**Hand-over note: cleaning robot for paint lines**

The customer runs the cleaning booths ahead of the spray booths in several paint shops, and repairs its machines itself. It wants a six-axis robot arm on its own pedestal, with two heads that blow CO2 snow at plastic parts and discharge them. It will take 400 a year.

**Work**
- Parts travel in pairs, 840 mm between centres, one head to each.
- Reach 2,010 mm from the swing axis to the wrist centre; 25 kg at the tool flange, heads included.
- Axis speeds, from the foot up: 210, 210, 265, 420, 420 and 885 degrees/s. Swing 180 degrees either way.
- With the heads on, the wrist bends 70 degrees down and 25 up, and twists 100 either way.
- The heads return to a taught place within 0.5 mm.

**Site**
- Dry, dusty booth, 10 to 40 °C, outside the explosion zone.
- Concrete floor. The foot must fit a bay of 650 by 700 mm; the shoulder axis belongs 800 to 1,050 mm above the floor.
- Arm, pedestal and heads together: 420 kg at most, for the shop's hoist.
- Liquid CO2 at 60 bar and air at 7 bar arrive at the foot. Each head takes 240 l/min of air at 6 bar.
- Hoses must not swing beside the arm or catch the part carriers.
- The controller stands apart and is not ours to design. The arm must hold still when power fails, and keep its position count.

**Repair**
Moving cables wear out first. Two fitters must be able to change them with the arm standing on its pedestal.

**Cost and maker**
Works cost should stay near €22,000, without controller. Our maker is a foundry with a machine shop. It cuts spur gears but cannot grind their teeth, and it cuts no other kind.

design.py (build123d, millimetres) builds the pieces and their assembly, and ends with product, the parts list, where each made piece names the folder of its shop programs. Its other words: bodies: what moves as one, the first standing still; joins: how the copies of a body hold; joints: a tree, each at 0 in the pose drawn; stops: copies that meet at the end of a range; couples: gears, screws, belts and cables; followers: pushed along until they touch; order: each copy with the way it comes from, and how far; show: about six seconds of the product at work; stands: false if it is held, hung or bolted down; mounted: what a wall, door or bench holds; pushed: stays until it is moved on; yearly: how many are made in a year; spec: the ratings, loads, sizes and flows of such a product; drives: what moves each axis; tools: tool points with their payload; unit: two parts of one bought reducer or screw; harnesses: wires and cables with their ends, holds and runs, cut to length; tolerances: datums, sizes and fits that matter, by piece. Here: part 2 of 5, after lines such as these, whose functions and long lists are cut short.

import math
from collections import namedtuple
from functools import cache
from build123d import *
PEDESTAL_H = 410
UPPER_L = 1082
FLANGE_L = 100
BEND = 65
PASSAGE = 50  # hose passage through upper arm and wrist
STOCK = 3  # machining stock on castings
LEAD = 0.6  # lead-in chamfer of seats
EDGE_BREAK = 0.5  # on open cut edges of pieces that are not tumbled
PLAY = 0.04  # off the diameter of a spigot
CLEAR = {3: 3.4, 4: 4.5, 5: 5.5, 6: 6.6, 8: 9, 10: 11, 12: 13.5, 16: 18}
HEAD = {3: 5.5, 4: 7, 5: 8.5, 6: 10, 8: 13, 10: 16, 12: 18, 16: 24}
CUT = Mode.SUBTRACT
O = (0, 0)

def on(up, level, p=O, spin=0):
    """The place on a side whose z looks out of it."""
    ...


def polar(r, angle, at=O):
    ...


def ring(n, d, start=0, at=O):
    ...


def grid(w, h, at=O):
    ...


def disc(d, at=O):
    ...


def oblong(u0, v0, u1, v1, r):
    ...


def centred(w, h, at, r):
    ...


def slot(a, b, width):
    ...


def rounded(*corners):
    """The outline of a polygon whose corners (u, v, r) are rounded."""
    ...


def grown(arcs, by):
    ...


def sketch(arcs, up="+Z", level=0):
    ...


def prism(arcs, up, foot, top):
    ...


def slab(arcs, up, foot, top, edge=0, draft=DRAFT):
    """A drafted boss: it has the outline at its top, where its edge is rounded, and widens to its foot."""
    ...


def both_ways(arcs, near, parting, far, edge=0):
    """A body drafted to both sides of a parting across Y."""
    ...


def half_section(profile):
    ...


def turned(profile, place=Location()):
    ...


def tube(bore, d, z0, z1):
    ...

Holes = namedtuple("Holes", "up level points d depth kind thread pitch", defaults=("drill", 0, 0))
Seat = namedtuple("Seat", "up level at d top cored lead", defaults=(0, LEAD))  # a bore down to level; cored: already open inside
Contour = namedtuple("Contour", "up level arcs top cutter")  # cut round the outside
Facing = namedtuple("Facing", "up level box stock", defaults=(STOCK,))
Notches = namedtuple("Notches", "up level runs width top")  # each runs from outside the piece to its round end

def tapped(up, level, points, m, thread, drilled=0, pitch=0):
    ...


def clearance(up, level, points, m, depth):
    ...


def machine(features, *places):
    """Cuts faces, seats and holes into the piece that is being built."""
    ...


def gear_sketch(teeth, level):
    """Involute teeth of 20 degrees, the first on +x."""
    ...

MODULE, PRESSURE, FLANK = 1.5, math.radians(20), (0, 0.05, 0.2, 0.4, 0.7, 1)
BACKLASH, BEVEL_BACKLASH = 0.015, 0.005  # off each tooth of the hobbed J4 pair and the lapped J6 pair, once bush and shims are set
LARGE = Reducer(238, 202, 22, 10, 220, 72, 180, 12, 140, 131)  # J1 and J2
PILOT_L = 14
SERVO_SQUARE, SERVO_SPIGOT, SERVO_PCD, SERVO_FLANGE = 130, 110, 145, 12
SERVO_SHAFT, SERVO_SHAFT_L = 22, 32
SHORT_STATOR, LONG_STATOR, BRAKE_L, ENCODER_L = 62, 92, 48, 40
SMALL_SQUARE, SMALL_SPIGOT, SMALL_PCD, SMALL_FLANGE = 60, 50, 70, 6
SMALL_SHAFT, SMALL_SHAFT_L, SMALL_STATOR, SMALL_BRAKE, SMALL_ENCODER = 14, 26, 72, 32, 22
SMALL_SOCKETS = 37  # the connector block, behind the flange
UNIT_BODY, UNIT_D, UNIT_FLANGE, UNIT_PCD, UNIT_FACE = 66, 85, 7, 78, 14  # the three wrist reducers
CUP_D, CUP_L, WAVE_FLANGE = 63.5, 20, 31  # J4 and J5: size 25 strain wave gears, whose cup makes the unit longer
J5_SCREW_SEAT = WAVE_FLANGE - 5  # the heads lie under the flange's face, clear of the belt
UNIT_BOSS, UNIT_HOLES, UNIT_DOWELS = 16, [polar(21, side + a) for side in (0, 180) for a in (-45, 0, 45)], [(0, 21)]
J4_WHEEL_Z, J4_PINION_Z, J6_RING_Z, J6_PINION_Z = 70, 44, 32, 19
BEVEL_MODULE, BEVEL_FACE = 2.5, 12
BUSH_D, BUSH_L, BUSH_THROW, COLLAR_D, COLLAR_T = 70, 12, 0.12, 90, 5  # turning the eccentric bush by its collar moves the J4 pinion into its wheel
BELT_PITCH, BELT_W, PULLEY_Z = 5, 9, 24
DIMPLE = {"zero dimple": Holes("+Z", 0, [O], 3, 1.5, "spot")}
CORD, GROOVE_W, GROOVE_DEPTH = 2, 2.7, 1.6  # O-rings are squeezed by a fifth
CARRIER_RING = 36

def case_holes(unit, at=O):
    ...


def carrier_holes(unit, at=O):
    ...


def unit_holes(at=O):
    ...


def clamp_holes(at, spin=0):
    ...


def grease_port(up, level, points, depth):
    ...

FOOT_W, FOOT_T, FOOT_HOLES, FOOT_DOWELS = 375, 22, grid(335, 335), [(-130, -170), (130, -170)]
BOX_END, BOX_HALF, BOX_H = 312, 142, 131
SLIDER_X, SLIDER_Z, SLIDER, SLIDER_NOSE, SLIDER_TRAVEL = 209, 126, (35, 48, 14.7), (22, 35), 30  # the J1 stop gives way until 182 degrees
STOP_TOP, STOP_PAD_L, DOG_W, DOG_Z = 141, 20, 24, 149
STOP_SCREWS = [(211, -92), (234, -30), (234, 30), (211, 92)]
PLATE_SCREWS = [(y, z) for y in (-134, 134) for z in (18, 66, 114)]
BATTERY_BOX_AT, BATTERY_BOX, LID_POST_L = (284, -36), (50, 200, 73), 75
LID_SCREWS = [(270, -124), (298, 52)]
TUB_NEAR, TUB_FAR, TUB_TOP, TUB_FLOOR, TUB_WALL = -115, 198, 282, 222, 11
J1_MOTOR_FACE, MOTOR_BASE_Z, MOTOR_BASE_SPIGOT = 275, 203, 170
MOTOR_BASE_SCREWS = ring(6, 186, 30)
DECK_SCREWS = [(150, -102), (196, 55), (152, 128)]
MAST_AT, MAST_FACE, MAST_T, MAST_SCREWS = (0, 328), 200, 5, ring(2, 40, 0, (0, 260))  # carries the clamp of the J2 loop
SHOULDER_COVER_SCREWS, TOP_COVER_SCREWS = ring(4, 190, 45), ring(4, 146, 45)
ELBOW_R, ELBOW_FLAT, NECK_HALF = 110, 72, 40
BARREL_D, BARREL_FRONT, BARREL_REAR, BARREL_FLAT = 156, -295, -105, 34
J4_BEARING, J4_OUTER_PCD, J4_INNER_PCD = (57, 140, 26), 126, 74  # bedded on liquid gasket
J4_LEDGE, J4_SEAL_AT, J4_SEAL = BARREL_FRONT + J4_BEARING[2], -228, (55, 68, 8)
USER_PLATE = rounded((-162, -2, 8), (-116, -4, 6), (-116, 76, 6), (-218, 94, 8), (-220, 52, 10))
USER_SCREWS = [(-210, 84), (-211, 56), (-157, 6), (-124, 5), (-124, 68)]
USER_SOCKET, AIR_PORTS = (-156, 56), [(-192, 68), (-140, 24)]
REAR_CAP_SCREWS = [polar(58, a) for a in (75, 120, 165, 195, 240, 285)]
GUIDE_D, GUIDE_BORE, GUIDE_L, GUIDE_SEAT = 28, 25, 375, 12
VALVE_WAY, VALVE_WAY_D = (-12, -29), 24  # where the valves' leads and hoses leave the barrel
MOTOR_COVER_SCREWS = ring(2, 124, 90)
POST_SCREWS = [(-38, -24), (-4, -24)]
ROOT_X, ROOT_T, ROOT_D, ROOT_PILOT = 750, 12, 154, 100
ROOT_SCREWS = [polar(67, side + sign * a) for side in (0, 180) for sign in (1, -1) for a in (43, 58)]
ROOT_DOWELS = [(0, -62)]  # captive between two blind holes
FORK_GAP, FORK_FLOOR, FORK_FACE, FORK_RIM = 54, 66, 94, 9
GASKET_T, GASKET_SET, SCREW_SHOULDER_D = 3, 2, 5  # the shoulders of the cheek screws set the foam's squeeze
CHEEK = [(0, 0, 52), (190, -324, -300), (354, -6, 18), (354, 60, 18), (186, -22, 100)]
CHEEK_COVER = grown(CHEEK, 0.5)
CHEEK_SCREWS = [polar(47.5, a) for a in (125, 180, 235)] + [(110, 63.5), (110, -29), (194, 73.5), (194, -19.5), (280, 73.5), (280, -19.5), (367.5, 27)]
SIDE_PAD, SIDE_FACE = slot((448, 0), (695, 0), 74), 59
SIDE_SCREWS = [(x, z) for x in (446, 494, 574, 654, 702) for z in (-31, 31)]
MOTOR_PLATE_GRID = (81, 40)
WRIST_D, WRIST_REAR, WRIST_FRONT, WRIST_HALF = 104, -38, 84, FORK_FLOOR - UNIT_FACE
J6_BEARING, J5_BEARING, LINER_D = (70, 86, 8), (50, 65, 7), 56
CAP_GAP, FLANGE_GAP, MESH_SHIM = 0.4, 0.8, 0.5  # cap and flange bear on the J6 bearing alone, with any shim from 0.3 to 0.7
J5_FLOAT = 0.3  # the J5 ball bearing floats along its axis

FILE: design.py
PINION_WAY, PINION_WAY_END, PINION_CORE = 58, -LINER_D / 2 - 2, 50  # the pinion's way in is cored, and ends short of the liner's bore
CAP_SCREWS, WRIST_PORTS = ring(8, 96, 22.5), [("+X", 50, (0, 40)), ("-X", -50, (0, 40))]
WRIST_DIMPLE = on("-Y", -WRIST_D / 2, (0, 65))
WRIST_CUTS = {
    "front face": Facing("+Z", WRIST_FRONT - CAP_GAP, (-54, -54, 54, 54)),
    "J6 bearing seat": Seat("+Z", WRIST_FRONT - J6_BEARING[2], O, J6_BEARING[1], WRIST_FRONT - CAP_GAP, 74),
    "gear passage": Seat("+Z", 62, O, 81, WRIST_FRONT - J6_BEARING[2], 74, 0),
    "cap threads": tapped("+Z", WRIST_FRONT - CAP_GAP, CAP_SCREWS, 3, 9),
    "rear face": Facing("-Z", WRIST_REAR, (-54, -56, 54, 56)),
    "liner bore": Seat("-Z", WRIST_REAR + 12, O, LINER_D, WRIST_REAR, 44),
    "far face": Facing("+Y", WRIST_HALF, (-42, -42, 42, 42)),
    "J5 screw holes": clearance("+Y", WRIST_HALF, UNIT_HOLES, 6, 16),
    "J5 dowel holes": Holes("+Y", WRIST_HALF, UNIT_DOWELS, 6, 7, "ream"),
    "near face": Facing("-Y", -WRIST_HALF, (-42, -42, 42, 42)),
    "J5 bearing seat": Seat("-Y", J5_BEARING[2] + J5_FLOAT - WRIST_HALF, O, J5_BEARING[1], -WRIST_HALF, PINION_CORE),
    "J5 pilot": Holes("-Y", WRIST_HALF - 12, [O], UNIT_BOSS, 14, "ream"),  # in line with the bearing seat, from the same side
    "pinion passage": Seat("-Y", PINION_WAY_END, O, PINION_WAY, J5_BEARING[2] + J5_FLOAT - WRIST_HALF, PINION_CORE, 0),
    "J5 screw seats": Holes("-Y", 31, UNIT_HOLES, 13, 14, "flat"),
    **{f"grease port {up}": tapped(up, level, [p], 6, 11) for up, level, p in WRIST_PORTS},
}


def wrist_body():
    with BuildPart() as body:
        revolve(half_section([(0, WRIST_REAR - STOCK), (100, WRIST_REAR - STOCK, 12), (100, 54), (WRIST_D, 62), (WRIST_D, WRIST_FRONT + STOCK), (0, WRIST_FRONT + STOCK)]), Axis.Z)
        add(both_ways(disc(74), -WRIST_HALF - STOCK, 0, WRIST_HALF + STOCK))
    return body.part


def wrist_rooms():
    return [turned([(0, -85), (48, -85), (48, -28), (84, -28, 6), (84, 62), (76, 68), (76, 130), (0, 130)]).fuse(slab(disc(PINION_CORE), "+Y", -20, -WRIST_HALF - 25))]


def make_wrist_body():
    with BuildPart() as wrist:
        add(wrist_body())
        add(wrist_rooms(), mode=CUT)
        machine(WRIST_CUTS)
        machine(DIMPLE, WRIST_DIMPLE)
    return wrist.part


# ---------------------------------------------------------------- pedestal
PEDESTAL_T, COLUMN = 20, (380, 8, 24)
ANCHORS = grid(470, 500)
PEDESTAL_FOOT_CUTS = {"anchor holes": Holes("+Z", PEDESTAL_T, ANCHORS, 20, PEDESTAL_T + 8)}
PEDESTAL_TOP_CUTS = {"base threads": tapped("+Z", PEDESTAL_T, FOOT_HOLES, 16, PEDESTAL_T + 4), "dowel holes": Holes("+Z", PEDESTAL_T, FOOT_DOWELS, 12, 16, "ream")}


def octagon(w, h, corner):
    x, y = w / 2, h / 2
    half = [(x - corner, -y, 5), (x, corner - y, 5), (x, y - corner, 5), (x - corner, y, 5)]
    return rounded(*half, *((-u, -v, r) for u, v, r in half))


FOOT_PLATE, FOOT_OPENING, TOP_PLATE, TOP_OPENING = octagon(550, 600, 50), 330, octagon(444, 460, 42), 260


def break_edges(body):
    """Chamfers the edges of both faces of the plate that is being built."""
    levels = body.edges().group_by(Axis.Z)
    chamfer(levels[0] + levels[-1], EDGE_BREAK)


def pierce(points, d, t):
    add([prism(disc(d, p), "+Z", -1, t + 1) for p in points], mode=CUT)


def make_pedestal_foot():
    with BuildPart() as foot:
        extrude(sketch(FOOT_PLATE), PEDESTAL_T)
        pierce([O], FOOT_OPENING, PEDESTAL_T)
        break_edges(foot)
        machine(PEDESTAL_FOOT_CUTS)
    return foot.part


def make_pedestal_column():
    w, wall, r = COLUMN
    section = oblong(-w / 2, -w / 2, w / 2, w / 2, r)
    with BuildPart() as column:
        extrude(sketch(section) - sketch(grown(section, -wall)), PEDESTAL_H - 2 * PEDESTAL_T)
    return column.part


def make_pedestal_top():
    with BuildPart() as top:
        extrude(sketch(TOP_PLATE), PEDESTAL_T)
        pierce([O], TOP_OPENING, PEDESTAL_T)
        break_edges(top)
        machine(PEDESTAL_TOP_CUTS)
    return top.part


# ---------------------------------------------------------------- covers and plates
SHEET, THIN_SHEET, DECK_T, PLATE_T = 3, 2, 4, 5
INLET_AT, INLET_SCREWS = (-40, 66), grid(32, 103)  # housing size 16B, with its cut-out of 35 x 86
BOARD_AT, BOARD, BOARD_HOLES, STANDOFF_L = (62, 66), (80, 64, 1.6), grid(70, 54), 15
PLATE_PORTS, PLATE_EARTHS = [(115, 30 + 24 * k) for k in range(4)] + [(4, 28)], [(-95, 100), (-95, 34)]
PLATE_SEATS = {"earth seats": Holes("-Z", 0, PLATE_EARTHS, 16, 0.4, "flat")}
PLATE_CUTS = {
    "port threads": tapped("+Z", PLATE_T, PLATE_PORTS[:2] + PLATE_PORTS[3:], 10, PLATE_T + 2, 0, 1),
    "process air thread": tapped("+Z", PLATE_T, [PLATE_PORTS[2]], 14, PLATE_T + 3, 0, 1.5),
    "earth threads": tapped("+Z", PLATE_T, PLATE_EARTHS, 5, PLATE_T + 2),
    "standoff holes": clearance("+Z", PLATE_T, [(BOARD_AT[0] + u, BOARD_AT[1] + v) for u, v in BOARD_HOLES], 3, PLATE_T),
    "inlet threads": tapped("+Z", PLATE_T, [(INLET_AT[0] + u, INLET_AT[1] + v) for u, v in INLET_SCREWS], 4, PLATE_T + 2),
}
HOOD = Pos(124, -50, TUB_TOP + DECK_T) * Rot(0, 0, 50)
HOOD_SCREWS, HOOD_LUG = ring(2, 108), 6
HOOD_CUTS = {"joint face": Facing("-Z", 0, (-64, -31.5, 64, 31.5)), "screw holes": clearance("-Z", 0, HOOD_SCREWS, 4, HOOD_LUG)}
GUARD = Pos(124, 224, TUB_TOP - DECK_T) * Rot(0, 0, -65)
GUARD_W, GUARD_BACK, GUARD_BEND, GUARD_DROP, GUARD_SCREWS = 56, -12, 12, 50, ring(2, 36)
DECK_OUTLINE = rounded((78, -112, 4), (163, -112, 4), (163, -77, 14), (203, -77, 4), (220, -20, 100), (211, 64, 100), (122, 252, 15), (78, 260, 6))
DECK_OPENING = [(*tuple((HOOD * Pos(u, v)).position)[:2], r) for u, v, r in centred(76, 30, O, 6)]  # under the hood
DECK_SPARE = (98, 112)
DECK_CUTS = {"hood threads": tapped("+Z", DECK_T, [tuple((HOOD * Pos(*p)).position)[:2] for p in HOOD_SCREWS], 4, DECK_T + 2), "accessory thread": tapped("+Z", DECK_T, [DECK_SPARE], 5, DECK_T + 2)}
LID_X, LID_HALF, LID_LIP = (250, 311), 103, 9
SLIDER_CUTS = {"nose": Contour("+Z", SLIDER[2], disc(SLIDER_NOSE[0]), SLIDER_NOSE[1], 20)}
GUARD_CUTS = {"threads": tapped("+Z", DECK_T, GUARD_SCREWS, 4, DECK_T + 2)}
USER_PLATE_T, REAR_CAP_T, MOTOR_PLATE_T = 5, 15, 4
USER_PLATE_CUTS = {
    "socket thread": tapped("+Z", USER_PLATE_T, [USER_SOCKET], 20, USER_PLATE_T + 3, 0, 1.5),
    "air port threads": tapped("+Z", USER_PLATE_T, AIR_PORTS, 10, USER_PLATE_T + 2, 0, 1),
}
REAR_CAP_CUTS = {"screw holes": clearance("+Z", REAR_CAP_T, REAR_CAP_SCREWS, 5, REAR_CAP_T)}
REAR_CAP_SEATS = {"guide seat": Seat("-Z", GUIDE_SEAT, O, GUIDE_D + PLAY, 0), "mouth": Seat("+Z", GUIDE_SEAT - 1, O, GUIDE_BORE, REAR_CAP_T, 0, 2)}
GUIDE_TUBE = [(GUIDE_BORE, 0), (GUIDE_D, 0, LEAD), (GUIDE_D, GUIDE_L, LEAD), (GUIDE_BORE, GUIDE_L, LEAD)]
MAST_CUTS = {"clamp threads": tapped("+Z", MAST_T, clamp_holes(MAST_AT), 5, MAST_T + 2)}
MOTOR_PLATE_CUTS = {"motor threads": tapped("+Z", MOTOR_PLATE_T, ring(4, SMALL_PCD, 45), 4, MOTOR_PLATE_T + 2)}


def make_connector_plate():
    y, z = INLET_AT
    with BuildPart() as plate:
        extrude(sketch(oblong(-BOX_HALF, 2, BOX_HALF, BOX_H - 2, 4)), PLATE_T)
        extrude(sketch(oblong(y - 17.5, z - 43, y + 17.5, z + 43, 2)), PLATE_T, mode=CUT)
        pierce(PLATE_SCREWS, CLEAR[5], PLATE_T)
        machine(PLATE_CUTS)
        machine(PLATE_SEATS)
    return plate.part


def make_encoder_board():
    w, h, t = BOARD
    with BuildPart() as board:
        extrude(sketch(oblong(-w / 2, -h / 2, w / 2, h / 2, 2)), t)
        pierce(BOARD_HOLES, 3.2, t)
    return board.part


def make_battery_box():
    w, length, h = BATTERY_BOX
    section = oblong(-w / 2, -length / 2, w / 2, length / 2, 4)
    with BuildPart() as box:
        extrude(sketch(section) - sketch(grown(section, -SHEET)), h)
    return box.part


def make_battery_lid():
    t = THIN_SHEET
    with BuildPart() as lid:
        with BuildSketch(Plane.YZ.offset(LID_X[0])) as section:
            with Locations((BATTERY_BOX_AT[1], -LID_LIP)):
                Rectangle(2 * (LID_HALF + t), LID_LIP + t, align=(Align.CENTER, Align.MIN))
                Rectangle(2 * LID_HALF, LID_LIP, align=(Align.CENTER, Align.MIN), mode=CUT)
            fillet(section.vertices().group_by(Axis.Y)[1], t)
            fillet(section.vertices().group_by(Axis.Y)[-1], 2 * t)
        extrude(amount=LID_X[1] - LID_X[0])
        pierce(LID_SCREWS, CLEAR[5], t)
    return lid.part


def make_stop_slider():
    """The turret's dog pushes it along its channel from either side, up to a pad."""
    with BuildPart() as slider:
        Box(*SLIDER[:2], SLIDER_NOSE[1], align=(Align.CENTER, Align.CENTER, Align.MIN))
        machine(SLIDER_CUTS)
    return slider.part


def make_stop_cover():
    with BuildPart() as cover:
        extrude(sketch(oblong(186, -104, 245, 104, 10)), PLATE_T)
        extrude(sketch(slot(*ring(2, 2 * SLIDER_TRAVEL + STOP_PAD_L, 90, (SLIDER_X, 0)), SLIDER_NOSE[0] + 2)), PLATE_T, dir=(0, 0, 1), mode=CUT)
        pierce(STOP_SCREWS, CLEAR[8], PLATE_T)
    return cover.part


def make_lid_gasket():
    """Squeezed by a third when the lid sits on its posts."""
    w, length, _ = BATTERY_BOX
    with BuildPart() as gasket:
        with BuildSketch(), Locations(BATTERY_BOX_AT):
            RectangleRounded(w, length, 4)
        extrude(amount=SHEET)
        pierce(LID_SCREWS, 10, SHEET)
    return gasket.part


def make_deck():
    with BuildPart() as deck:
        extrude(sketch(DECK_OUTLINE), DECK_T)
        add(prism(DECK_OPENING, "+Z", 0, DECK_T), mode=CUT)
        break_edges(deck)
        pierce(DECK_SCREWS, CLEAR[5], DECK_T)
        pierce([tuple((GUARD * Pos(*p)).position)[:2] for p in GUARD_SCREWS], CLEAR[4], DECK_T)
        machine(DECK_CUTS)
    return deck.part


def hood_form(wall):
    rows = ((-STOCK, 47, -23, 23), (30 - wall / 2, 46, -22, 22), (44 - wall, 45.5, -21.5, 6 + wall / 2))
    form = Solid.make_loft([sketch(oblong(wall - x, y0 + wall, x - wall, y1 - wall, 4), "+Z", z).outer_wire() for z, x, y0, y1 in rows], ruled=True)
    return form.fillet(2.5, form.edges().group_by(Axis.Z)[-1])


def cable_hood_body():
    return hood_form(0).fuse(slab(slot(*HOOD_SCREWS, 14), "+Z", -STOCK, HOOD_LUG))


def cable_hood_rooms():
    return [hood_form(4)]


def make_cable_hood():
    with BuildPart() as hood:
        add(cable_hood_body())
        add(cable_hood_rooms(), mode=CUT)
        machine(HOOD_CUTS)
    return hood.part


def make_cable_guard():
    t = DECK_T
    with BuildPart() as guard:
        with BuildSketch(Plane.YZ) as section:
            Polygon((GUARD_BACK, 0), (GUARD_BEND, 0), (GUARD_BEND, -GUARD_DROP), (GUARD_BEND + t, -GUARD_DROP), (GUARD_BEND + t, t), (GUARD_BACK, t), align=None)
            fillet(section.vertices().sort_by_distance((GUARD_BEND, 0))[0], t)
            fillet(section.vertices().group_by(Axis.Y)[-1].sort_by(Axis.X)[-1], 2 * t)
        extrude(amount=GUARD_W / 2, both=True)
        machine(GUARD_CUTS)
    return guard.part


def make_cable_mast():
    with BuildPart() as mast:
        extrude(sketch(oblong(-30, 242, 30, 342, 6)), MAST_T)
        pierce(MAST_SCREWS, CLEAR[6], MAST_T)
        machine(MAST_CUTS)
    return mast.part


def make_shoulder_cover():
    with BuildPart() as cover:
        extrude(sketch(disc(204)), THIN_SHEET)
        pierce(SHOULDER_COVER_SCREWS, CLEAR[4], THIN_SHEET)
    return cover.part


def make_elbow_cover():
    with BuildPart() as cover:
        extrude(sketch(disc(160)), THIN_SHEET)
        pierce(TOP_COVER_SCREWS, CLEAR[4], THIN_SHEET)
    return cover.part


def make_user_plate():
    with BuildPart() as plate:
        extrude(sketch(USER_PLATE), USER_PLATE_T)
        pierce(USER_SCREWS, CLEAR[4], USER_PLATE_T)
        machine(USER_PLATE_CUTS)
    return plate.part


def rear_cap_blank():
    with BuildPart() as cap:
        with BuildSketch() as outline:
            Circle(61)
            with Locations(REAR_CAP_SCREWS):
                Circle(9)
            fillet([v for v in outline.vertices() if abs(math.hypot(v.X, v.Y) - 61) < 0.01 and v.X < BARREL_FLAT], 4)
            with Locations((BARREL_FLAT - 2, 0)):
                Rectangle(60, 140, align=(Align.MIN, Align.CENTER), mode=CUT)
        extrude(amount=REAR_CAP_T)
        pierce([O], REAR_CAP_T, REAR_CAP_T)
        pierce([VALVE_WAY], VALVE_WAY_D, REAR_CAP_T)
    return cap.part


def make_rear_cap():
    with BuildPart() as cap:
        add(rear_cap_blank())
        machine(REAR_CAP_CUTS)
        machine(REAR_CAP_SEATS)
    return cap.part


def make_guide_tube():
    with BuildPart() as guide:
        revolve(half_section(GUIDE_TUBE), Axis.Z)
    return guide.part


def make_cheek_cover():
    with BuildPart() as cover:
        extrude(sketch(CHEEK_COVER), THIN_SHEET)
        break_edges(cover)
        pierce(CHEEK_SCREWS, CLEAR[SCREW_SHOULDER_D], THIN_SHEET)
    return cover.part


def make_cheek_gasket():
    """Seals the belt pocket and the motor box."""
    with BuildPart() as gasket:
        extrude(sketch(CHEEK) - sketch(grown(CHEEK, -FORK_RIM)), GASKET_T, dir=(0, 0, 1))
        pierce(CHEEK_SCREWS, SCREW_SHOULDER_D, GASKET_T)
    return gasket.part


def make_side_cover():
    with BuildPart() as cover:
        extrude(sketch(SIDE_PAD), SHEET)
        break_edges(cover)
        pierce(SIDE_SCREWS, CLEAR[4], SHEET)
    return cover.part


def make_motor_plate():
    """Carries a wrist motor; its slots let the belt be tightened."""
    with BuildPart() as plate:
        extrude(sketch(oblong(-47, -30.5, 47, 30.5, 8)), MOTOR_PLATE_T)
        pierce([O], SMALL_SPIGOT + 0.5, MOTOR_PLATE_T)
        add([prism(slot((x - 1, y), (x + 1, y), CLEAR[4]), "+Z", 0, MOTOR_PLATE_T) for x, y in grid(*MOTOR_PLATE_GRID)], mode=CUT)
        machine(MOTOR_PLATE_CUTS)
    return plate.part


MOTOR_COVER_L, MOTOR_COVER_LUG, LUG_STOCK, LUG_SEAT_Y = 180, 7, 2, 56.5
LUG_SEATS = {f"{side} screw seat": Facing("+Z", MOTOR_COVER_LUG, (-12, y, 12, y + 16), LUG_STOCK) for side, y in (("upper", LUG_SEAT_Y), ("lower", -LUG_SEAT_Y - 16))}
MOTOR_COVER_CUTS = {"joint face": Facing("-Z", 0, (-54, -73, 54, 73)), "screw holes": clearance("-Z", 0, MOTOR_COVER_SCREWS, 5, MOTOR_COVER_LUG)}


def motor_cover_body():
    with BuildPart() as body:
        add(slab(oblong(-47.5, -51, 47.5, 51, 16), "+Z", -STOCK, MOTOR_COVER_L, 12, 1.2))
        add(slab(slot(*MOTOR_COVER_SCREWS, 14), "+Z", -STOCK, MOTOR_COVER_LUG + LUG_STOCK))
    return body.part


def motor_cover_rooms():
    """The hollow, with a notch for the leads."""
    return [slab(oblong(-43.5, -47, 43.5, 47, 12), "+Z", -STOCK, MOTOR_COVER_L - 4, 8, 1.2).fuse(slab(oblong(-60, -46, -30, -18, 2), "+Z", -STOCK, 96))]


def make_motor_cover():
    with BuildPart() as cover:
        add(motor_cover_body())
        add(motor_cover_rooms(), mode=CUT)
        machine(MOTOR_COVER_CUTS)
        machine(LUG_SEATS)
    return cover.part


# ---------------------------------------------------------------- made parts of the drives
MOTOR_BASE_FOOT, MOTOR_BASE_D = MOTOR_BASE_Z - 12, LARGE.pilot - 2
J1_OUTLET = (20, 248)
MOTOR_BASE_CUTS = {
    "underside": Facing("-Z", MOTOR_BASE_FOOT, (-105, -105, 105, 105)),
    "rim": Contour("-Z", MOTOR_BASE_Z + STOCK + 2, disc(MOTOR_BASE_D), MOTOR_BASE_FOOT, 20),
    "screw seats": Holes("-Z", MOTOR_BASE_FOOT, MOTOR_BASE_SCREWS, 11, 6.5, "flat"),
    "screw holes": clearance("-Z", MOTOR_BASE_FOOT, MOTOR_BASE_SCREWS, 6, 15),
    "motor face": Facing("+Z", J1_MOTOR_FACE, (-68, -68, 68, 68)),
    "spigot": Contour("+Z", MOTOR_BASE_Z, disc(MOTOR_BASE_SPIGOT - PLAY), TUB_FLOOR, 20),
    "motor pilot": Seat("+Z", J1_MOTOR_FACE - 8, O, SERVO_SPIGOT, J1_MOTOR_FACE, 96),
    "motor threads": tapped("+Z", J1_MOTOR_FACE, ring(4, SERVO_PCD, 45), 8, 16),
    "grease outlet seat": Holes("-Y", -66, [J1_OUTLET], 16, 3, "flat"),
    "grease outlet": grease_port("-Y", -63, [J1_OUTLET], 18),
}
HUB_T, HUB_SEAT = UPPER_L + BARREL_FRONT - ROOT_X, 14
J4_HUB = [(PASSAGE, -6), (J4_BEARING[0] - PLAY, -6, LEAD), (J4_BEARING[0] - PLAY, 0), (92, 0), (92, 2), (ROOT_D, 2, 1), (ROOT_D, HUB_T, 1), (ROOT_PILOT - PLAY, HUB_T), (ROOT_PILOT - PLAY, HUB_T + 3, LEAD), (PASSAGE, HUB_T + 3, 1)]
J4_HUB_CUTS = {
    "screw seats": Holes("+Z", HUB_T + 3, ring(12, J4_INNER_PCD), 11, HUB_T + 3 - HUB_SEAT, "flat"),
    "screw holes": clearance("+Z", HUB_SEAT, ring(12, J4_INNER_PCD), 6, HUB_SEAT),
    "arm threads": tapped("+Z", HUB_T, ROOT_SCREWS, 8, 18),
    "dowel holes": Holes("+Z", HUB_T, [(y, -z) for y, z in ROOT_DOWELS], 8, 11, "ream"),
    "zero pin seat": Holes("-Y", -ROOT_D / 2, [(0, 12)], 12, 1, "flat"),
    "zero pin hole": Holes("-Y", 1 - ROOT_D / 2, [(0, 12)], 10, 15, "ream"),
}
WHEEL_D, WHEEL_TEETH = MODULE * (J4_WHEEL_Z + 2), (18, 38)
J4_WHEEL = [(PASSAGE, -6), (J4_BEARING[0] - PLAY, -6, LEAD), (J4_BEARING[0] - PLAY, 0), (88, 0), (88, WHEEL_TEETH[0]), (WHEEL_D, WHEEL_TEETH[0]), (WHEEL_D, WHEEL_TEETH[1]), (J4_SEAL[0], WHEEL_TEETH[1]), (J4_SEAL[0], 60, 1), (PASSAGE, 60, LEAD)]
J4_WHEEL_CUTS = {"threads": tapped("-Z", 0, ring(12, J4_INNER_PCD), 6, 12)}
J4_PINION_T, J4_PINION_SEAT = 27, 18  # the pair is hobbed from tempered steel and left unquenched, with wide faces in place of hard ground flanks
J4_PINION = [(UNIT_BOSS, 0, LEAD), *tube(UNIT_BOSS, MODULE * (J4_PINION_Z + 2), 0, J4_PINION_T)[1:]]
J4_PINION_CUTS = {
    "screw seats": Holes("+Z", J4_PINION_T, UNIT_HOLES, 10.5, J4_PINION_T - J4_PINION_SEAT, "flat"),
    "screw holes": clearance("+Z", J4_PINION_SEAT, UNIT_HOLES, 6, J4_PINION_SEAT),
    "dowel holes": Holes("+Z", J4_PINION_T, UNIT_DOWELS, 6, J4_PINION_T + 1, "ream"),
}
# A hook spanner turns the collar until the mesh is just free at its tightest place, and back to the next of its holes.
# The reducer's screws then pass through these and lock it, on liquid gasket. The two close notches mark the thick side.
COLLAR_Z, COLLAR_NOTCHES = BUSH_L - COLLAR_T, [270 + side * a for side in (-1, 1) for a in range(5, 180, 50)]
BUSH = [(UNIT_BODY - 2, 0), (BUSH_D - PLAY, 0, LEAD), (BUSH_D - PLAY, COLLAR_Z), (COLLAR_D, COLLAR_Z), (COLLAR_D, BUSH_L), (UNIT_BODY - 2, BUSH_L)]
BUSH_CUTS = {
    "eccentric bore": Seat("+Z", -0.5, (0, BUSH_THROW), UNIT_BODY, BUSH_L, UNIT_BODY - 2),
    "spanner notches": Notches("+Z", COLLAR_Z - 0.3, [(polar(COLLAR_D / 2 + 5, a), polar(COLLAR_D / 2 - 0.5, a)) for a in COLLAR_NOTCHES], 5, BUSH_L),
    "index holes": clearance("+Z", BUSH_L, ring(36, UNIT_PCD), 4, COLLAR_T),
}
ADAPTER_T = 10
J4_ADAPTER = [(62, 0, LEAD), (UNIT_D + 1, 0), (UNIT_D + 1, ADAPTER_T), (SMALL_SPIGOT, ADAPTER_T, LEAD), (SMALL_SPIGOT, 4), (62, 4)]
J4_ADAPTER_CUTS = {
    "screw holes": clearance("+Z", ADAPTER_T, unit_holes(), 4, ADAPTER_T),
    "motor threads": tapped("+Z", ADAPTER_T, ring(4, SMALL_PCD, 45), 4, ADAPTER_T + 2),
}
J6_BOSS, J6_OUTPUT_FACE, J6_PINION_SEAT = 10, 45, 35.5  # the last two from the wrist centre
J6_PINION_HOLES, J6_PINION_DOWELS = ring(6, 22, 90)[1:], [(0, 11)]
RING_D, RING_SEAT, RING_WEB, RING_BACK, RING_PIN_Z = 80, 68, 31, 48, 43
LINER_SEAL, SPINDLE_D, SPINDLE_REAR, RING_SPIGOT = (55, 63, 5), 76, RING_WEB + 0.2, RING_SEAT + 0.04
FLANGE_RECESS = WRIST_FRONT + 3
SPINDLE_SHOULDER, SPINDLE_END = WRIST_FRONT - J6_BEARING[2] - MESH_SHIM, FLANGE_RECESS - FLANGE_GAP
FLANGE_SCREWS, SPINDLE_DOWEL = ring(8, 61, 22.5)[1:], polar(30, 22.5)
J6_SPINDLE = [(LINER_SEAL[1], SPINDLE_REAR, LEAD), (RING_SPIGOT, SPINDLE_REAR, LEAD), (RING_SPIGOT, RING_BACK), (SPINDLE_D, RING_BACK), (SPINDLE_D, SPINDLE_SHOULDER), (J6_BEARING[0], SPINDLE_SHOULDER),
              (J6_BEARING[0], SPINDLE_END, LEAD), (PASSAGE, SPINDLE_END), (PASSAGE, 38.5), (LINER_D + 1, 38.5), (LINER_D + 1, SPINDLE_REAR + LINER_SEAL[2]), (LINER_SEAL[1], SPINDLE_REAR + LINER_SEAL[2])]
J6_SPINDLE_CUTS = {"flange threads": tapped("+Z", SPINDLE_END, FLANGE_SCREWS, 4, 9), "dowel hole": Holes("+Z", SPINDLE_END, [SPINDLE_DOWEL], 5, 7, "ream")}
RING_PIN_CUTS, RING_PINS = {"pin hole": Holes("+Z", 0, [O], 5, 7, "ream")}, [on(up, s * RING_SEAT / 2, (0, RING_PIN_Z)) for up, s in (("+X", 1), ("-X", -1))]  # the gear's soft hub is reamed to suit

FLANGE_D, FLANGE_HOLES, FLANGE_DOWEL = 75, ring(8, 56), polar(28, 22.5)
TOOL_FLANGE = [(J6_BEARING[0] + PLAY, WRIST_FRONT), (FLANGE_D, WRIST_FRONT, LEAD), (FLANGE_D, FLANGE_L, LEAD), (PASSAGE, FLANGE_L), (PASSAGE, FLANGE_RECESS), (J6_BEARING[0] + PLAY, FLANGE_RECESS)]
TOOL_FLANGE_CUTS = {
    "screw seats": Holes("+Z", FLANGE_L, FLANGE_SCREWS, 8, 5, "flat"),
    "screw holes": clearance("+Z", FLANGE_L, FLANGE_SCREWS, 4, FLANGE_L - FLANGE_RECESS),
    "tool threads": tapped("+Z", FLANGE_L, FLANGE_HOLES, 4, 9),
    "dowel hole": Holes("+Z", FLANGE_L, [FLANGE_DOWEL], 4, 6, "ream"),
}
FLANGE_BACK_CUTS = {"spindle dowel hole": Holes("-Z", FLANGE_RECESS, [SPINDLE_DOWEL], 5, 3.8, "ream"), "zero dimple": Holes("+X", FLANGE_D / 2, [(0, FLANGE_L - 4.5)], 3, 1.5)}
J6_SEAL, BEARING_CAP_T = (FLANGE_D, 88, 7), 9  # liquid gasket closes the gap under the cap
BEARING_CAP = [(81, 0), (WRIST_D, 0, EDGE_BREAK), (WRIST_D, BEARING_CAP_T, LEAD), (J6_SEAL[1], BEARING_CAP_T, LEAD), (J6_SEAL[1], 2), (81, 2)]
BEARING_CAP_CUTS = {"screw holes": clearance("+Z", BEARING_CAP_T, CAP_SCREWS, 3, BEARING_CAP_T), "zero dimple": Holes("+Z", BEARING_CAP_T, [(48, 0)], 3, 1.5)}
MOUTH_D, MOUTH_Z, MOUTH_R = 74, WRIST_REAR - 6, 10  # the liner's bell mouth, over which the hoses bend with J5
WRIST_LINER = [(PASSAGE, MOUTH_Z), (MOUTH_D, MOUTH_Z, 1.5), (MOUTH_D, WRIST_REAR), (LINER_D + 0.09, WRIST_REAR), (LINER_D + 0.09, -26), (LINER_SEAL[0], -24), (LINER_SEAL[0], 37.5, 1), (PASSAGE, 37.5)]


def motor_base_body():
    with BuildPart() as body:
        add(slab(disc(MOTOR_BASE_D + 5), "+Z", MOTOR_BASE_FOOT - STOCK, MOTOR_BASE_Z + STOCK))
        add(slab(disc(MOTOR_BASE_SPIGOT + 2 * STOCK), "+Z", MOTOR_BASE_Z, TUB_FLOOR - 4))
        add(slab(octagon(128, 128, 14), "+Z", MOTOR_BASE_Z, J1_MOTOR_FACE + STOCK))
    return body.part


def motor_base_rooms():
    return [turned([(0, MOTOR_BASE_FOOT - STOCK), (156, MOTOR_BASE_FOOT - STOCK), (150, 204), (108, 210), (101, J1_MOTOR_FACE + 25), (0, J1_MOTOR_FACE + 25)])]


def make_motor_base():
    with BuildPart() as base:
        add(motor_base_body())
        add(motor_base_rooms(), mode=CUT)
        machine(MOTOR_BASE_CUTS)
    return base.part


def make_j4_hub():
    with BuildPart() as hub:
        revolve(half_section(J4_HUB), Axis.Z)
        machine(J4_HUB_CUTS)
    return hub.part


def hob(teeth, z0, z1):
    """Cuts the gaps between the teeth into the blank that is being built."""
    extrude(sketch(disc(MODULE * (teeth + 4)), "+Z", z0) - gear_sketch(teeth, z0), z1 - z0, dir=(0, 0, 1), mode=CUT)


def make_j4_wheel():
    with BuildPart() as wheel:
        revolve(half_section(J4_WHEEL), Axis.Z)
        hob(J4_WHEEL_Z, *WHEEL_TEETH)
        machine(J4_WHEEL_CUTS)
    return wheel.part


def make_j4_pinion():
    with BuildPart() as pinion:
        revolve(half_section(J4_PINION), Axis.Z)
        hob(J4_PINION_Z, 0, J4_PINION_T)
        machine(J4_PINION_CUTS)
    return pinion.part


def make_j4_eccentric_bush():
    with BuildPart() as bush:
        revolve(half_section(BUSH), Axis.Z)
        machine(BUSH_CUTS)
    return bush.part


def make_j4_adapter():
    with BuildPart() as adapter:
        revolve(half_section(J4_ADAPTER), Axis.Z)
        machine(J4_ADAPTER_CUTS)
    return adapter.part


def make_j6_spindle():
    with BuildPart() as spindle:
        revolve(half_section(J6_SPINDLE), Axis.Z)
        machine(J6_SPINDLE_CUTS)
        machine(RING_PIN_CUTS, *RING_PINS)
    return spindle.part


def make_tool_flange():
    with BuildPart() as flange:
        revolve(half_section(TOOL_FLANGE), Axis.Z)
        machine(TOOL_FLANGE_CUTS)
        machine(FLANGE_BACK_CUTS)
    return flange.part


def make_bearing_cap():
    with BuildPart() as cap:
        revolve(half_section(BEARING_CAP), Axis.Z)
        machine(BEARING_CAP_CUTS)
    return cap.part


def make_wrist_liner():
    with BuildPart() as liner:
        revolve(half_section(WRIST_LINER), Axis.Z)
        fillet(liner.edges().filter_by(GeomType.CIRCLE).group_by(Axis.Z)[0].sort_by(SortBy.RADIUS)[0], MOUTH_R)
    return liner.part


# ---------------------------------------------------------------- the tool and its valve stand
VALVE_POST, VALVE_PLATE_Z, VALVE_PLATE, BAR_T = (60, 40), 119, (-58, -70, 82, 50), 15
POST_AT = ((POST_SCREWS[0][0] + POST_SCREWS[1][0]) / 2, POST_SCREWS[0][1])
AIR_VALVE_AT, CO2_VALVE_AT, VALVE_SCREWS = (47, -44), (6, 20), ring(2, 30)
PLATE_CLAMP = (-33, -48)
VALVE_POST_CUTS = {"screw holes": clearance("+Z", VALVE_PLATE_Z, POST_SCREWS, 6, VALVE_PLATE_Z - ELBOW_FLAT)}
VALVE_FIXINGS = [(x + u, y + v) for x, y in (AIR_VALVE_AT, CO2_VALVE_AT) for u, v in VALVE_SCREWS]
VALVE_PLATE_CUTS = {
    "post screw seats": Holes("+Z", BAR_T, POST_SCREWS, 11, 7, "flat"),
    "post screw holes": clearance("+Z", BAR_T, POST_SCREWS, 6, BAR_T),
    "clamp threads": tapped("+Z", BAR_T, clamp_holes(PLATE_CLAMP), 5, BAR_T + 2),
    "valve screw holes": clearance("+Z", BAR_T, VALVE_FIXINGS, 5, BAR_T),
}
BAR_W, BAR_L, BAR_Z, HEAD_Y = 100, 920, FLANGE_L - 2, (-420, 420)
BAR_CLAMPS = [(0, y) for y in (-64, -330, 64, 330)]
SPACER_L, SPACER_SCREWS = 45, ring(3, 56)
BLOCK_X, BLOCK_Z, BLOCK_HALF, HEAD_PLATE_T = (-36, 48), (BAR_Z + BAR_T + SPACER_L, 208), 32, 8
BLOCK_SCREWS = [(-25, 168), (-25, 198), (40, 176), (40, 196)]
HOLDER_AT, HOLDER = (-170, -305), (50, 100, 10)  # an angle between the head plates
HOLDER_SCREWS, IONISER_AT, NOZZLE_X = [(-165, -223), (-165, -264)], (-179, -250), -140
IONISER_SCREWS = [(0, z) for z in (-52, 0, 52)]
NOZZLE_PORTS, NOZZLE_SCREWS = (18, 46), ring(2, 26, 90)  # air enters below, CO2 above
JET_SEAT, TIP_L = 28, 16  # the CO2 jet parts the two rooms, and its tube runs on through the tip in a jacket of air
SPACER = [(40, 0), (72, 0, LEAD), (72, SPACER_L, LEAD), (40, SPACER_L)]
NOZZLE_L = 90
NOZZLE = [(0, 0), (36, 0, LEAD), (36, 72), (39, 72), (39, NOZZLE_L, 3), (0, NOZZLE_L)]
BAR_PASSAGE = 46
CROSSBAR_CUTS = {
    "flange pilot": Seat("-Z", 2, O, FLANGE_D + PLAY, 0),
    "hose passage": Seat("-Z", BAR_T + 0.5, O, BAR_PASSAGE, 2),
    "flange screw holes": clearance("-Z", 2, FLANGE_HOLES, 4, BAR_T - 2),
    "dowel hole": Holes("-Z", 2, [FLANGE_DOWEL], 4.1, BAR_T - 1),
    "clamp threads": tapped("-Z", 0, [p for at in BAR_CLAMPS for p in clamp_holes(at)], 5, BAR_T + 2),
    "spacer screw holes": clearance("-Z", 0, [(u, y + v) for y in HEAD_Y for u, v in SPACER_SCREWS], 6, BAR_T),
}
SPACER_CUTS = {"screw holes": clearance("+Z", SPACER_L, SPACER_SCREWS, 6, SPACER_L)}
HEAD_BLOCK_CUTS = {
    "lightening bore": Holes("-Z", BLOCK_Z[0], [O], 36, 51, "flat"),
    "spacer threads": tapped("-Z", BLOCK_Z[0], SPACER_SCREWS, 6, 12),
    "near plate threads": tapped("-Y", -BLOCK_HALF, BLOCK_SCREWS, 5, 10),
    "far plate threads": tapped("+Y", BLOCK_HALF, BLOCK_SCREWS, 5, 10),
}
NOZZLE_HOLDER_CUTS = {
    "nozzle hole": Holes("-Z", HOLDER_AT[1], [(NOZZLE_X, 0)], 14.5, HOLDER[2] + 1),
    "nozzle screw holes": clearance("-Z", HOLDER_AT[1], [(NOZZLE_X + u, v) for u, v in NOZZLE_SCREWS], 4, HOLDER[2]),
    "near plate threads": tapped("-Y", -BLOCK_HALF, HOLDER_SCREWS, 5, 10),
    "far plate threads": tapped("+Y", BLOCK_HALF, HOLDER_SCREWS, 5, 10),
}
NOZZLE_CUTS = {
    "port seats": Holes("+X", 18, [(0, z) for z in NOZZLE_PORTS], 16, 2, "flat"),
    "ports": tapped("+X", 16, [(0, z) for z in NOZZLE_PORTS], 10, 9, 15, 1),
    "air room": Holes("-Z", 0, [O], 9, JET_SEAT, "flat"),
    "tip thread": tapped("-Z", 0, [O], 10, 9, 10, 1),
    "CO2 room": Holes("-Z", JET_SEAT, [O], 4.2, 24),
    "jet thread": tapped("-Z", JET_SEAT, [O], 5, 8),
    "foot threads": tapped("-Z", 0, NOZZLE_SCREWS, 4, 8),
    "earth thread": tapped("+Z", NOZZLE_L, [O], 5, 10),
}


def upright(x, z):
    """A point of the wrist's frame in that of the heads, which point straight down."""
    return tuple((Rot(0, -90 - BEND, 0) * Pos(x, 0, z)).position)[::2]


HEAD_SCREWS = [upright(*p) for p in BLOCK_SCREWS] + HOLDER_SCREWS
HEAD_PLATE_CUTS = {
    "screw holes": clearance("+Z", HEAD_PLATE_T, HEAD_SCREWS, 5, HEAD_PLATE_T),
    "ioniser threads": tapped("+Z", HEAD_PLATE_T, [(IONISER_AT[0] + u, IONISER_AT[1] + v) for u, v in IONISER_SCREWS], 4, HEAD_PLATE_T + 2),
}


def make_valve_post():
    with BuildPart() as post:
        with BuildSketch(Plane.XY.offset(ELBOW_FLAT)), Locations(POST_AT):
            Rectangle(*VALVE_POST)
        extrude(amount=VALVE_PLATE_Z - ELBOW_FLAT)
        machine(VALVE_POST_CUTS)
    return post.part


def make_valve_plate():
    x0, y0, x1, y1 = VALVE_PLATE
    with BuildPart() as plate:
        with Locations((x0, y0)):
            Box(x1 - x0, y1 - y0, BAR_T, align=Align.MIN)
        machine(VALVE_PLATE_CUTS)
    return plate.part


def make_crossbar():
    with BuildPart() as bar:
        with Locations((0, 0, BAR_T / 2)):
            Box(BAR_W, BAR_L, BAR_T)
        pierce([O], BAR_PASSAGE, BAR_T)
        break_edges(bar)
        machine(CROSSBAR_CUTS)
    return bar.part


def make_head_spacer():
    with BuildPart() as spacer:
        revolve(half_section(SPACER), Axis.Z)
        machine(SPACER_CUTS)
    return spacer.part


def make_head_block():
    with BuildPart() as block:
        with Locations((BLOCK_X[0], -BLOCK_HALF, BLOCK_Z[0])):
            Box(BLOCK_X[1] - BLOCK_X[0], 2 * BLOCK_HALF, BLOCK_Z[1] - BLOCK_Z[0], align=Align.MIN)
        machine(HEAD_BLOCK_CUTS)
    return block.part


def make_head_plate():
    outline = rounded((-187, -310, 2), (-156, -310, 2), (-156, -157, 14), (*upright(BLOCK_X[0], BLOCK_Z[1]), 2), (*upright(BLOCK_X[0], BLOCK_Z[0]), 2), (*upright(110, BLOCK_Z[0]), 22), (-187, -141, 20))
    with BuildPart() as plate:
        extrude(sketch(outline), HEAD_PLATE_T)
        machine(HEAD_PLATE_CUTS)
    return plate.part


def make_nozzle_holder():
    w, h, t = HOLDER
    with BuildPart() as holder:
        with BuildSketch(Plane.XZ), Locations(HOLDER_AT):
            Polygon((0, 0), (w, 0), (w, t), (t, t), (t, h), (0, h), align=None)
        extrude(amount=BLOCK_HALF, both=True)
        machine(NOZZLE_HOLDER_CUTS)
    return holder.part


def make_snow_nozzle():
    with BuildPart() as nozzle:
        revolve(half_section(NOZZLE), Axis.Z)
        machine(NOZZLE_CUTS)
    return nozzle.part


# ---------------------------------------------------------------- bought: motors, with the shaft along +z from the mounting face
# Motors and reducers are their suppliers' builds for this arm, with short shafts and flanges of their own.
MOTOR_RING_AT, CASE_RING_AT, UNIT_RING_AT = 2.7, -7.5, -5


def groove(d, z):
    floor = d - 2 * GROOVE_DEPTH
    return [(d, z - GROOVE_W / 2), (floor, z - GROOVE_W / 2), (floor, z + GROOVE_W / 2), (d, z + GROOVE_W / 2)]


def plain(profile):
    with BuildPart() as part:
        revolve(half_section(profile), Axis.Z)
    return part.part


def bores(points, d, z0, z1):
    add([prism(disc(d, p), "+Z", z0, z1) for p in points], mode=CUT)


def key(shaft, w, z0, z1, play=0):
    return Solid.make_box(shaft / 2 + 0.4 * w + 2 * play, w + play, z1 - z0, Plane((0, -(w + play) / 2, z0)))


def make_servo_stator(length):
    spigot = SERVO_SPIGOT - PLAY
    with BuildPart() as stator:
        extrude(sketch(octagon(SERVO_SQUARE, SERVO_SQUARE, 14)), -SERVO_FLANGE)
        add(prism(octagon(SERVO_SQUARE - 2, SERVO_SQUARE - 2, 26), "+Z", -length, -SERVO_FLANGE))
        bores(ring(4, SERVO_PCD + 6, 45), 26, -length, -SERVO_FLANGE)
        add(turned([(0, 0), (spigot, 0), *groove(spigot, MOTOR_RING_AT), (spigot, 6), (0, 6)]))
        add(turned([(0, 7), (25.06, 7), (25.06, -SERVO_FLANGE), (73, -SERVO_FLANGE), (73, -length), (0, -length)]), mode=CUT)
        bores(ring(4, SERVO_PCD, 45), CLEAR[8], -SERVO_FLANGE, 0)
    return stator.part


def make_servo_rotor(length):
    with BuildPart() as rotor:
        revolve(half_section([(0, -length - 46), (20, -length - 46), (20, 0.1 - length), (72, 0.1 - length), (72, -SERVO_FLANGE - 0.1), (25, -SERVO_FLANGE - 0.1), (25, 8), (SERVO_SHAFT, 8), (SERVO_SHAFT, SERVO_SHAFT_L, LEAD), (0, SERVO_SHAFT_L)]), Axis.Z)
        add(key(SERVO_SHAFT, 6, 10, SERVO_SHAFT_L - 2))
        bores([O], 6, SERVO_SHAFT_L - 18, SERVO_SHAFT_L)
    return rotor.part


def make_servo_brake(d, socket, thread):
    with BuildPart() as brake:
        revolve(half_section([(20.06, 0), (d, 0), (d, -BRAKE_L, 4), (20.06, -BRAKE_L)]), Axis.Z)
        with Locations((0, 0, -BRAKE_L)), PolarLocations(d / 2, 25, 30, 312.5):
            Box(8, 5, 50, mode=CUT)  # ribs
        add(prism(oblong(-16, -40, 16, -8, 4), "+X", 40, socket))
        add(prism(disc(thread, (0, -24)), "+X", socket, socket + 9))
    return brake.part


def make_servo_encoder(d):
    with BuildPart() as encoder:
        revolve(half_section([(0, 0), (d, 0), (d - 3, -ENCODER_L, 8), (0, -ENCODER_L)]), Axis.Z)
        add([prism(disc(10, p), "+Z", -14, 0) for p in ring(4, d, 45)])
        add([Pos(*p, -14) * Rot(180, 0, 0) * make_screw("ISO4762", 3, 4) for p in ring(4, d + 4, 45)])
        add(prism(disc(16, (0, -18)), "+X", 0, d / 2 + 3))
    return encoder.part


def make_power_plug(d):
    """Angled, about its socket's axis z; the cable leaves along +x."""
    with BuildPart() as plug:
        revolve(half_section([(0, 11), (d, 11), (d, 0), (d + 8, 0), (d + 8, 12, 1), (d + 3, 12), (d + 3, 36, 4), (0, 36)]), Axis.Z)
        add(turned([(0, 0), (20, 0), (20, 26), (23, 26), (23, 40, 2), (0, 40)], on("+X", 0, (0, 24))))
    return plug.part


def make_small_stator():
    with BuildPart() as stator:
        extrude(sketch(octagon(SMALL_SQUARE, SMALL_SQUARE, 3.5)), -SMALL_STATOR - SMALL_BRAKE)
        bores(ring(4, SMALL_PCD + 4, 45), 14, -SMALL_STATOR - SMALL_BRAKE, -SMALL_FLANGE)
        extrude(sketch(disc(SMALL_SPIGOT - PLAY)), 3)
        add(prism(oblong(-14, -44, 14, -20, 2), "+Z", -SMALL_SOCKETS - 16, -SMALL_SOCKETS + 16))
        add(turned([(0, 4), (14.06, 4), (14.06, -10), (35, -10), (35, -SMALL_STATOR), (12.06, -SMALL_STATOR), (12.06, -102), (0, -102)]), mode=CUT)
        bores(ring(4, SMALL_PCD, 45), CLEAR[4], -SMALL_FLANGE, 0)
    return stator.part


def make_small_rotor():
    with BuildPart() as rotor:
        revolve(half_section([(0, -100), (12, -100), (12, 0.1 - SMALL_STATOR), (34, 0.1 - SMALL_STATOR), (34, -10.1), (SMALL_SHAFT, -10.1), (SMALL_SHAFT, SMALL_SHAFT_L, LEAD), (0, SMALL_SHAFT_L)]), Axis.Z)
        add(key(SMALL_SHAFT, 5, 12, SMALL_SHAFT_L - 1))
    return rotor.part


def make_small_encoder():
    back = -SMALL_STATOR - SMALL_BRAKE
    return plain([(0, back), (54, back), (52, back - SMALL_ENCODER, 3), (0, back - SMALL_ENCODER)])


# ---------------------------------------------------------------- bought: reducers, bearings, belts
def make_reducer_case(unit):
    """From its seat, z toward the output. The pin ring stands between the two main bearings."""
    race, pilot, end = unit.out_d + 4, unit.pilot - PLAY, unit.face - 10
    with BuildPart() as case:
        revolve(half_section([(race, -PILOT_L), (pilot, -PILOT_L, 1), *groove(pilot, CASE_RING_AT), (pilot, 0), (unit.d, 0), (unit.d, unit.flange), (pilot, unit.flange), (pilot, end, 1), (race, end), (race, end - 12), (race - 14, end - 12), (race - 14, 12), (race, 12)]), Axis.Z)
        bores(case_holes(unit), CLEAR[unit.case_m], 0, unit.flange)
        bores(case_holes(unit), HEAD[unit.case_m] + 1, unit.flange, end)
    return case.part


def make_reducer_carrier(unit):
    race, end = unit.out_d + 3.94, unit.face - 10
    spur = (race - 30) / 2
    with BuildPart() as carrier:
        revolve(half_section([(30, 0), (race, 0), (race, 11.97), (race - 14, 11.97), (race - 14, end - 11.97), (race, end - 11.97), (race, end), (unit.out_d - PLAY, end), (unit.out_d - PLAY, unit.face, LEAD), (30, unit.face)]), Axis.Z)
        cranks = ring(3, spur + 23, 60)
        add([turned([(0, 0), (20, 0), (20, -2), (spur, -2), (spur, -11), (16, -11), (16, -13), (0, -13)], Pos(*p)) for p in cranks])
        add(turned(tube(CARRIER_RING - 1, CARRIER_RING - 1 + 2 * GROOVE_W, unit.face - GROOVE_DEPTH, unit.face)), mode=CUT)
        bores(cranks, 22, unit.face - 8, unit.face)
        bores(carrier_holes(unit), unit.out_m, unit.face - 22, unit.face)
    return carrier.part


def make_input_gear(reach):
    """On the motor's shaft; reach is the way from the motor's face to the reducer's seat. Its teeth are not drawn."""
    with BuildPart() as gear:
        revolve(half_section([(SERVO_SHAFT + 0.02, 8), (36, 8), (36, 36, 1), (22, 36), (22, reach - 2), (CLEAR[6], reach - 2), (CLEAR[6], SERVO_SHAFT_L), (SERVO_SHAFT + 0.02, SERVO_SHAFT_L)]), Axis.Z)
        add(key(SERVO_SHAFT, 6, 8, SERVO_SHAFT_L - 1, 0.04), mode=CUT)
    return gear.part


def make_unit_case(flange, room):
    """A wrist reducer, from its seat, z toward the input."""
    pilot, end = UNIT_BODY - PLAY, room[0][1]
    with BuildPart() as case:
        revolve(half_section([(56.06, -12), (pilot, -12, LEAD), *groove(pilot, UNIT_RING_AT), (pilot, 0), (UNIT_D, 0), (UNIT_D, flange), (62 - PLAY, flange), (62 - PLAY, end), *room, (56.06, -5), (60.06, -5), (60.06, -10), (56.06, -10)]), Axis.Z)
        bores(unit_holes(), CLEAR[4], 0, flange)
    return case.part


def make_wave_case():
    """The circular spline is its narrow part; the teeth are not drawn."""
    return make_unit_case(WAVE_FLANGE, [(24.06, 13.5 + CUP_L), (24.06, 30), (CUP_D + 0.06, 30), (CUP_D + 0.06, CUP_L), (67, CUP_L), (67, 2), (56.06, 2)])


def make_j5_case():
    with BuildPart() as case:
        add(make_wave_case())
        bores(unit_holes(), HEAD[4] + 1, J5_SCREW_SEAT, WAVE_FLANGE)
    return case.part


def make_j6_case():
    return make_unit_case(UNIT_FLANGE, [(24.06, 13.5), (24.06, 8), (56.06, 8)])


UNIT_RACE = [(56, -UNIT_FACE), (56, -9.97), (60, -9.97), (60, -5.03), (55, -5.03)]


def make_wave_output():
    cup = [(55, -1), (40, -1), (40, 2.5), (CUP_D, 2.5, 1), (CUP_D, 29.5), (CUP_D - 1.2, 29.5), (CUP_D - 1.2, 3.1, 0.7), (10.06, 3.1), (10.06, -3), (0, -3)]
    with BuildPart() as output:
        revolve(half_section([(0, -UNIT_FACE - 4), (UNIT_BOSS - 0.02, -UNIT_FACE - 4, LEAD), (UNIT_BOSS - 0.02, -UNIT_FACE), *UNIT_RACE, *cup]), Axis.Z)
        bores(UNIT_HOLES, 6, -UNIT_FACE, 10 - UNIT_FACE)
        bores([(x, -y) for x, y in UNIT_DOWELS], 6, -UNIT_FACE, 6 - UNIT_FACE)
    return output.part


def make_j6_output():
    face = J6_OUTPUT_FACE - FORK_FLOOR
    with BuildPart() as output:
        revolve(half_section([(0, face - 4), (J6_BOSS - 0.02, face - 4, LEAD), (J6_BOSS - 0.02, face), (J5_BEARING[0] + 0.02, face, LEAD), (J5_BEARING[0] + 0.02, -UNIT_FACE), *UNIT_RACE, (55, 7), (53, 7), (53, -5), (0, -5)]), Axis.Z)
        bores(J6_PINION_HOLES, 4, face, face + 9)
        bores(J6_PINION_DOWELS, 5, face, face + 6)
    return output.part


WAVE_CAM = [(24, 14 + CUP_L), (24, 29.95), (30, 29.95), (30, 29), (CUP_D - 1.26, 29), (CUP_D - 1.26, CUP_L)]
J5_CAM, J6_CAM = [*WAVE_CAM, (10, CUP_L), (10, -2.9), (0, -2.9)], [(24, 14), (24, 7.95), (52, 7.95), (52, -4.9), (0, -4.9)]


def make_hollow_input():
    with BuildPart() as hub:
        revolve(half_section([(SMALL_SHAFT + 0.02, 35), (28, 35), (28, 33.55), (24, 33.55), *WAVE_CAM[1:], (26, CUP_L), (26, 15), (SMALL_SHAFT + 0.02, 15)]), Axis.Z)
        add(key(SMALL_SHAFT, 5, 15, 35, 0.04), mode=CUT)
    return hub.part


def make_unit_input(cam):
    shoulder = cam[0][1]
    with BuildPart() as shaft:
        revolve(half_section([(0, shoulder + 12), (SMALL_SHAFT, shoulder + 12, LEAD), (SMALL_SHAFT, shoulder), *cam]), Axis.Z)
        add(key(SMALL_SHAFT, 5, shoulder, shoulder + 11))
    return shaft.part


CONE = BEVEL_MODULE * math.hypot(J6_RING_Z, J6_PINION_Z) / 2  # the bevel gears are built from their common apex, the wrist centre
TOE = 1 - BEVEL_FACE / CONE


def on_cone(teeth, height, share=1):
    """Diameter and z of a point at this height above the pitch cone, at the heel or at a share of the way to it."""
    pitch = math.asin(BEVEL_MODULE * teeth / 2 / CONE)
    return 2 * share * (CONE * math.sin(pitch) + height * math.cos(pitch)), share * (CONE * math.cos(pitch) - height * math.sin(pitch))


def bevel_gaps(teeth, start):
    """Cuts gaps with spherical involute flanks into the blank that is being built."""
    pitch = math.asin(BEVEL_MODULE * teeth / 2 / CONE)
    base, root, tip = math.asin(math.sin(pitch) * math.cos(PRESSURE)), pitch - 1.2 * BEVEL_MODULE / CONE, pitch + 1.15 * BEVEL_MODULE / CONE
    foot, middle = max(base, root), Vector(math.sin(pitch), 0, math.cos(pitch))

    def roll(cone):
        return math.acos(min(1, math.cos(cone) / math.cos(base))) / math.sin(base) - math.acos(min(1, math.tan(base) / math.tan(cone)))

    def corner(cone, side, share):
        half = side * ((math.pi / 2 + BEVEL_BACKLASH / BEVEL_MODULE) / teeth + roll(cone) - roll(pitch))
        ray = Vector(math.sin(cone) * math.cos(half), math.sin(cone) * math.sin(half), math.cos(cone))
        return ray * (share * CONE / ray.dot(middle))

    def section(share):
        flanks = [Edge.make_spline([corner(foot + (tip - foot) * t, side, share) for t in FLANK]) for side in (-1, 1)]
        feet = [Edge.make_line(corner(root, side, share), corner(foot, side, share)) for side in (-1, 1) if foot > root]
        return Wire(flanks + feet + [Edge.make_line(corner(cone, -1, share), corner(cone, 1, share)) for cone in (root, tip)])

    gap = Solid.make_loft([section(TOE - 0.05), section(1.1)], ruled=True)
    add([Rot(0, 0, start + 360 * k / teeth) * gap for k in range(teeth)], mode=CUT)


def make_j6_pinion():
    toe, toe_tip, heel_tip, heel = (on_cone(J6_PINION_Z, h * BEVEL_MODULE, share) for h, share in ((-1.4, TOE), (1, TOE), (1, 1), (-1.4, 1)))
    back = J6_OUTPUT_FACE - MESH_SHIM
    with BuildPart() as pinion:
        revolve(half_section([(J6_BOSS, toe[1]), toe, toe_tip, heel_tip, heel, (heel[0], back), (J6_BOSS, back, LEAD)]), Axis.Z)
        bevel_gaps(J6_PINION_Z, 90 + 180 / J6_PINION_Z)
        bores(J6_PINION_HOLES, CLEAR[4], toe[1], back)
        bores(J6_PINION_HOLES, 7.5, toe[1], J6_PINION_SEAT)
        bores(J6_PINION_DOWELS, 5, toe[1], back)
    return pinion.part


def make_j6_ring_gear():
    toe, toe_tip = (on_cone(J6_RING_Z, h * BEVEL_MODULE, TOE) for h in (-1.5, 1))
    with BuildPart() as gear:
        revolve(half_section([toe, toe_tip, (RING_D, toe_tip[1] * RING_D / toe_tip[0]), (RING_D, RING_BACK, LEAD), (RING_SEAT, RING_BACK, LEAD), (RING_SEAT, RING_WEB), (toe[0], RING_WEB)]), Axis.Z)
        bevel_gaps(J6_RING_Z, 0)
        add(prism(disc(5, (0, RING_PIN_Z)), "+X", -RING_D, RING_D), mode=CUT)
    return gear.part


def make_race(size, outer):
    bore, d, w = size
    mid, gap = (bore + d) / 2, 0.02 * outer
    track = [(mid + (1 if outer else -1), w), (mid + (1 if outer else -1), 0.75 * w + gap), (mid + 3 + 2 * gap, 0.75 * w + gap), (mid + 3 + 2 * gap, 0.25 * w - gap), (mid + (1 if outer else -1), 0.25 * w - gap), (mid + (1 if outer else -1), 0)]
    with BuildPart() as race:
        revolve(half_section([(d if outer else bore, 0, 0.5), (d if outer else bore, w, 0.5), *track]), Axis.Z)
        if size == J4_BEARING:
            bores(ring(8, J4_OUTER_PCD, 22.5) if outer else ring(12, J4_INNER_PCD), CLEAR[6], 0, w)
            bores(ring(8, J4_OUTER_PCD, 22.5), 11, w - 6.5, w)
    return race.part


def make_lip_seal(size):
    bore, d, w = size
    return plain([(bore, 0), (bore + 2, 0), (bore + 4, w - 2), (d - 3, w - 2), (d - 3, 0), (d + 0.3, 0, 0.5), (d + 0.3, w), (bore + 2, w), (bore, 2)])


def make_o_ring(bore):
    with BuildPart() as seal:
        Torus((bore + CORD) / 2, CORD / 2)
    return seal.part


def make_spigot_ring(seat):
    return make_o_ring(seat - PLAY - 2 * GROOVE_DEPTH)


PULLEY_R = PULLEY_Z * BELT_PITCH / (2 * math.pi)


def make_pulley():
    d, bore = 2 * PULLEY_R - 1.2, SMALL_SHAFT + 0.02
    with BuildPart() as pulley:
        revolve(half_section([(bore, 0), (42, 0), (42, 1), (d, 1), (d, 11), (42, 11), (42, 12), (bore, 12)]), Axis.Z)
        bores(ring(PULLEY_Z, d - 0.8, 180 / PULLEY_Z), 3.5, 1, 11)
        add(key(SMALL_SHAFT, 5, 0, 12, 0.2), mode=CUT)
        add(prism(disc(4, (0, 6)), "+X", 0, PULLEY_R), mode=CUT)
    return pulley.part
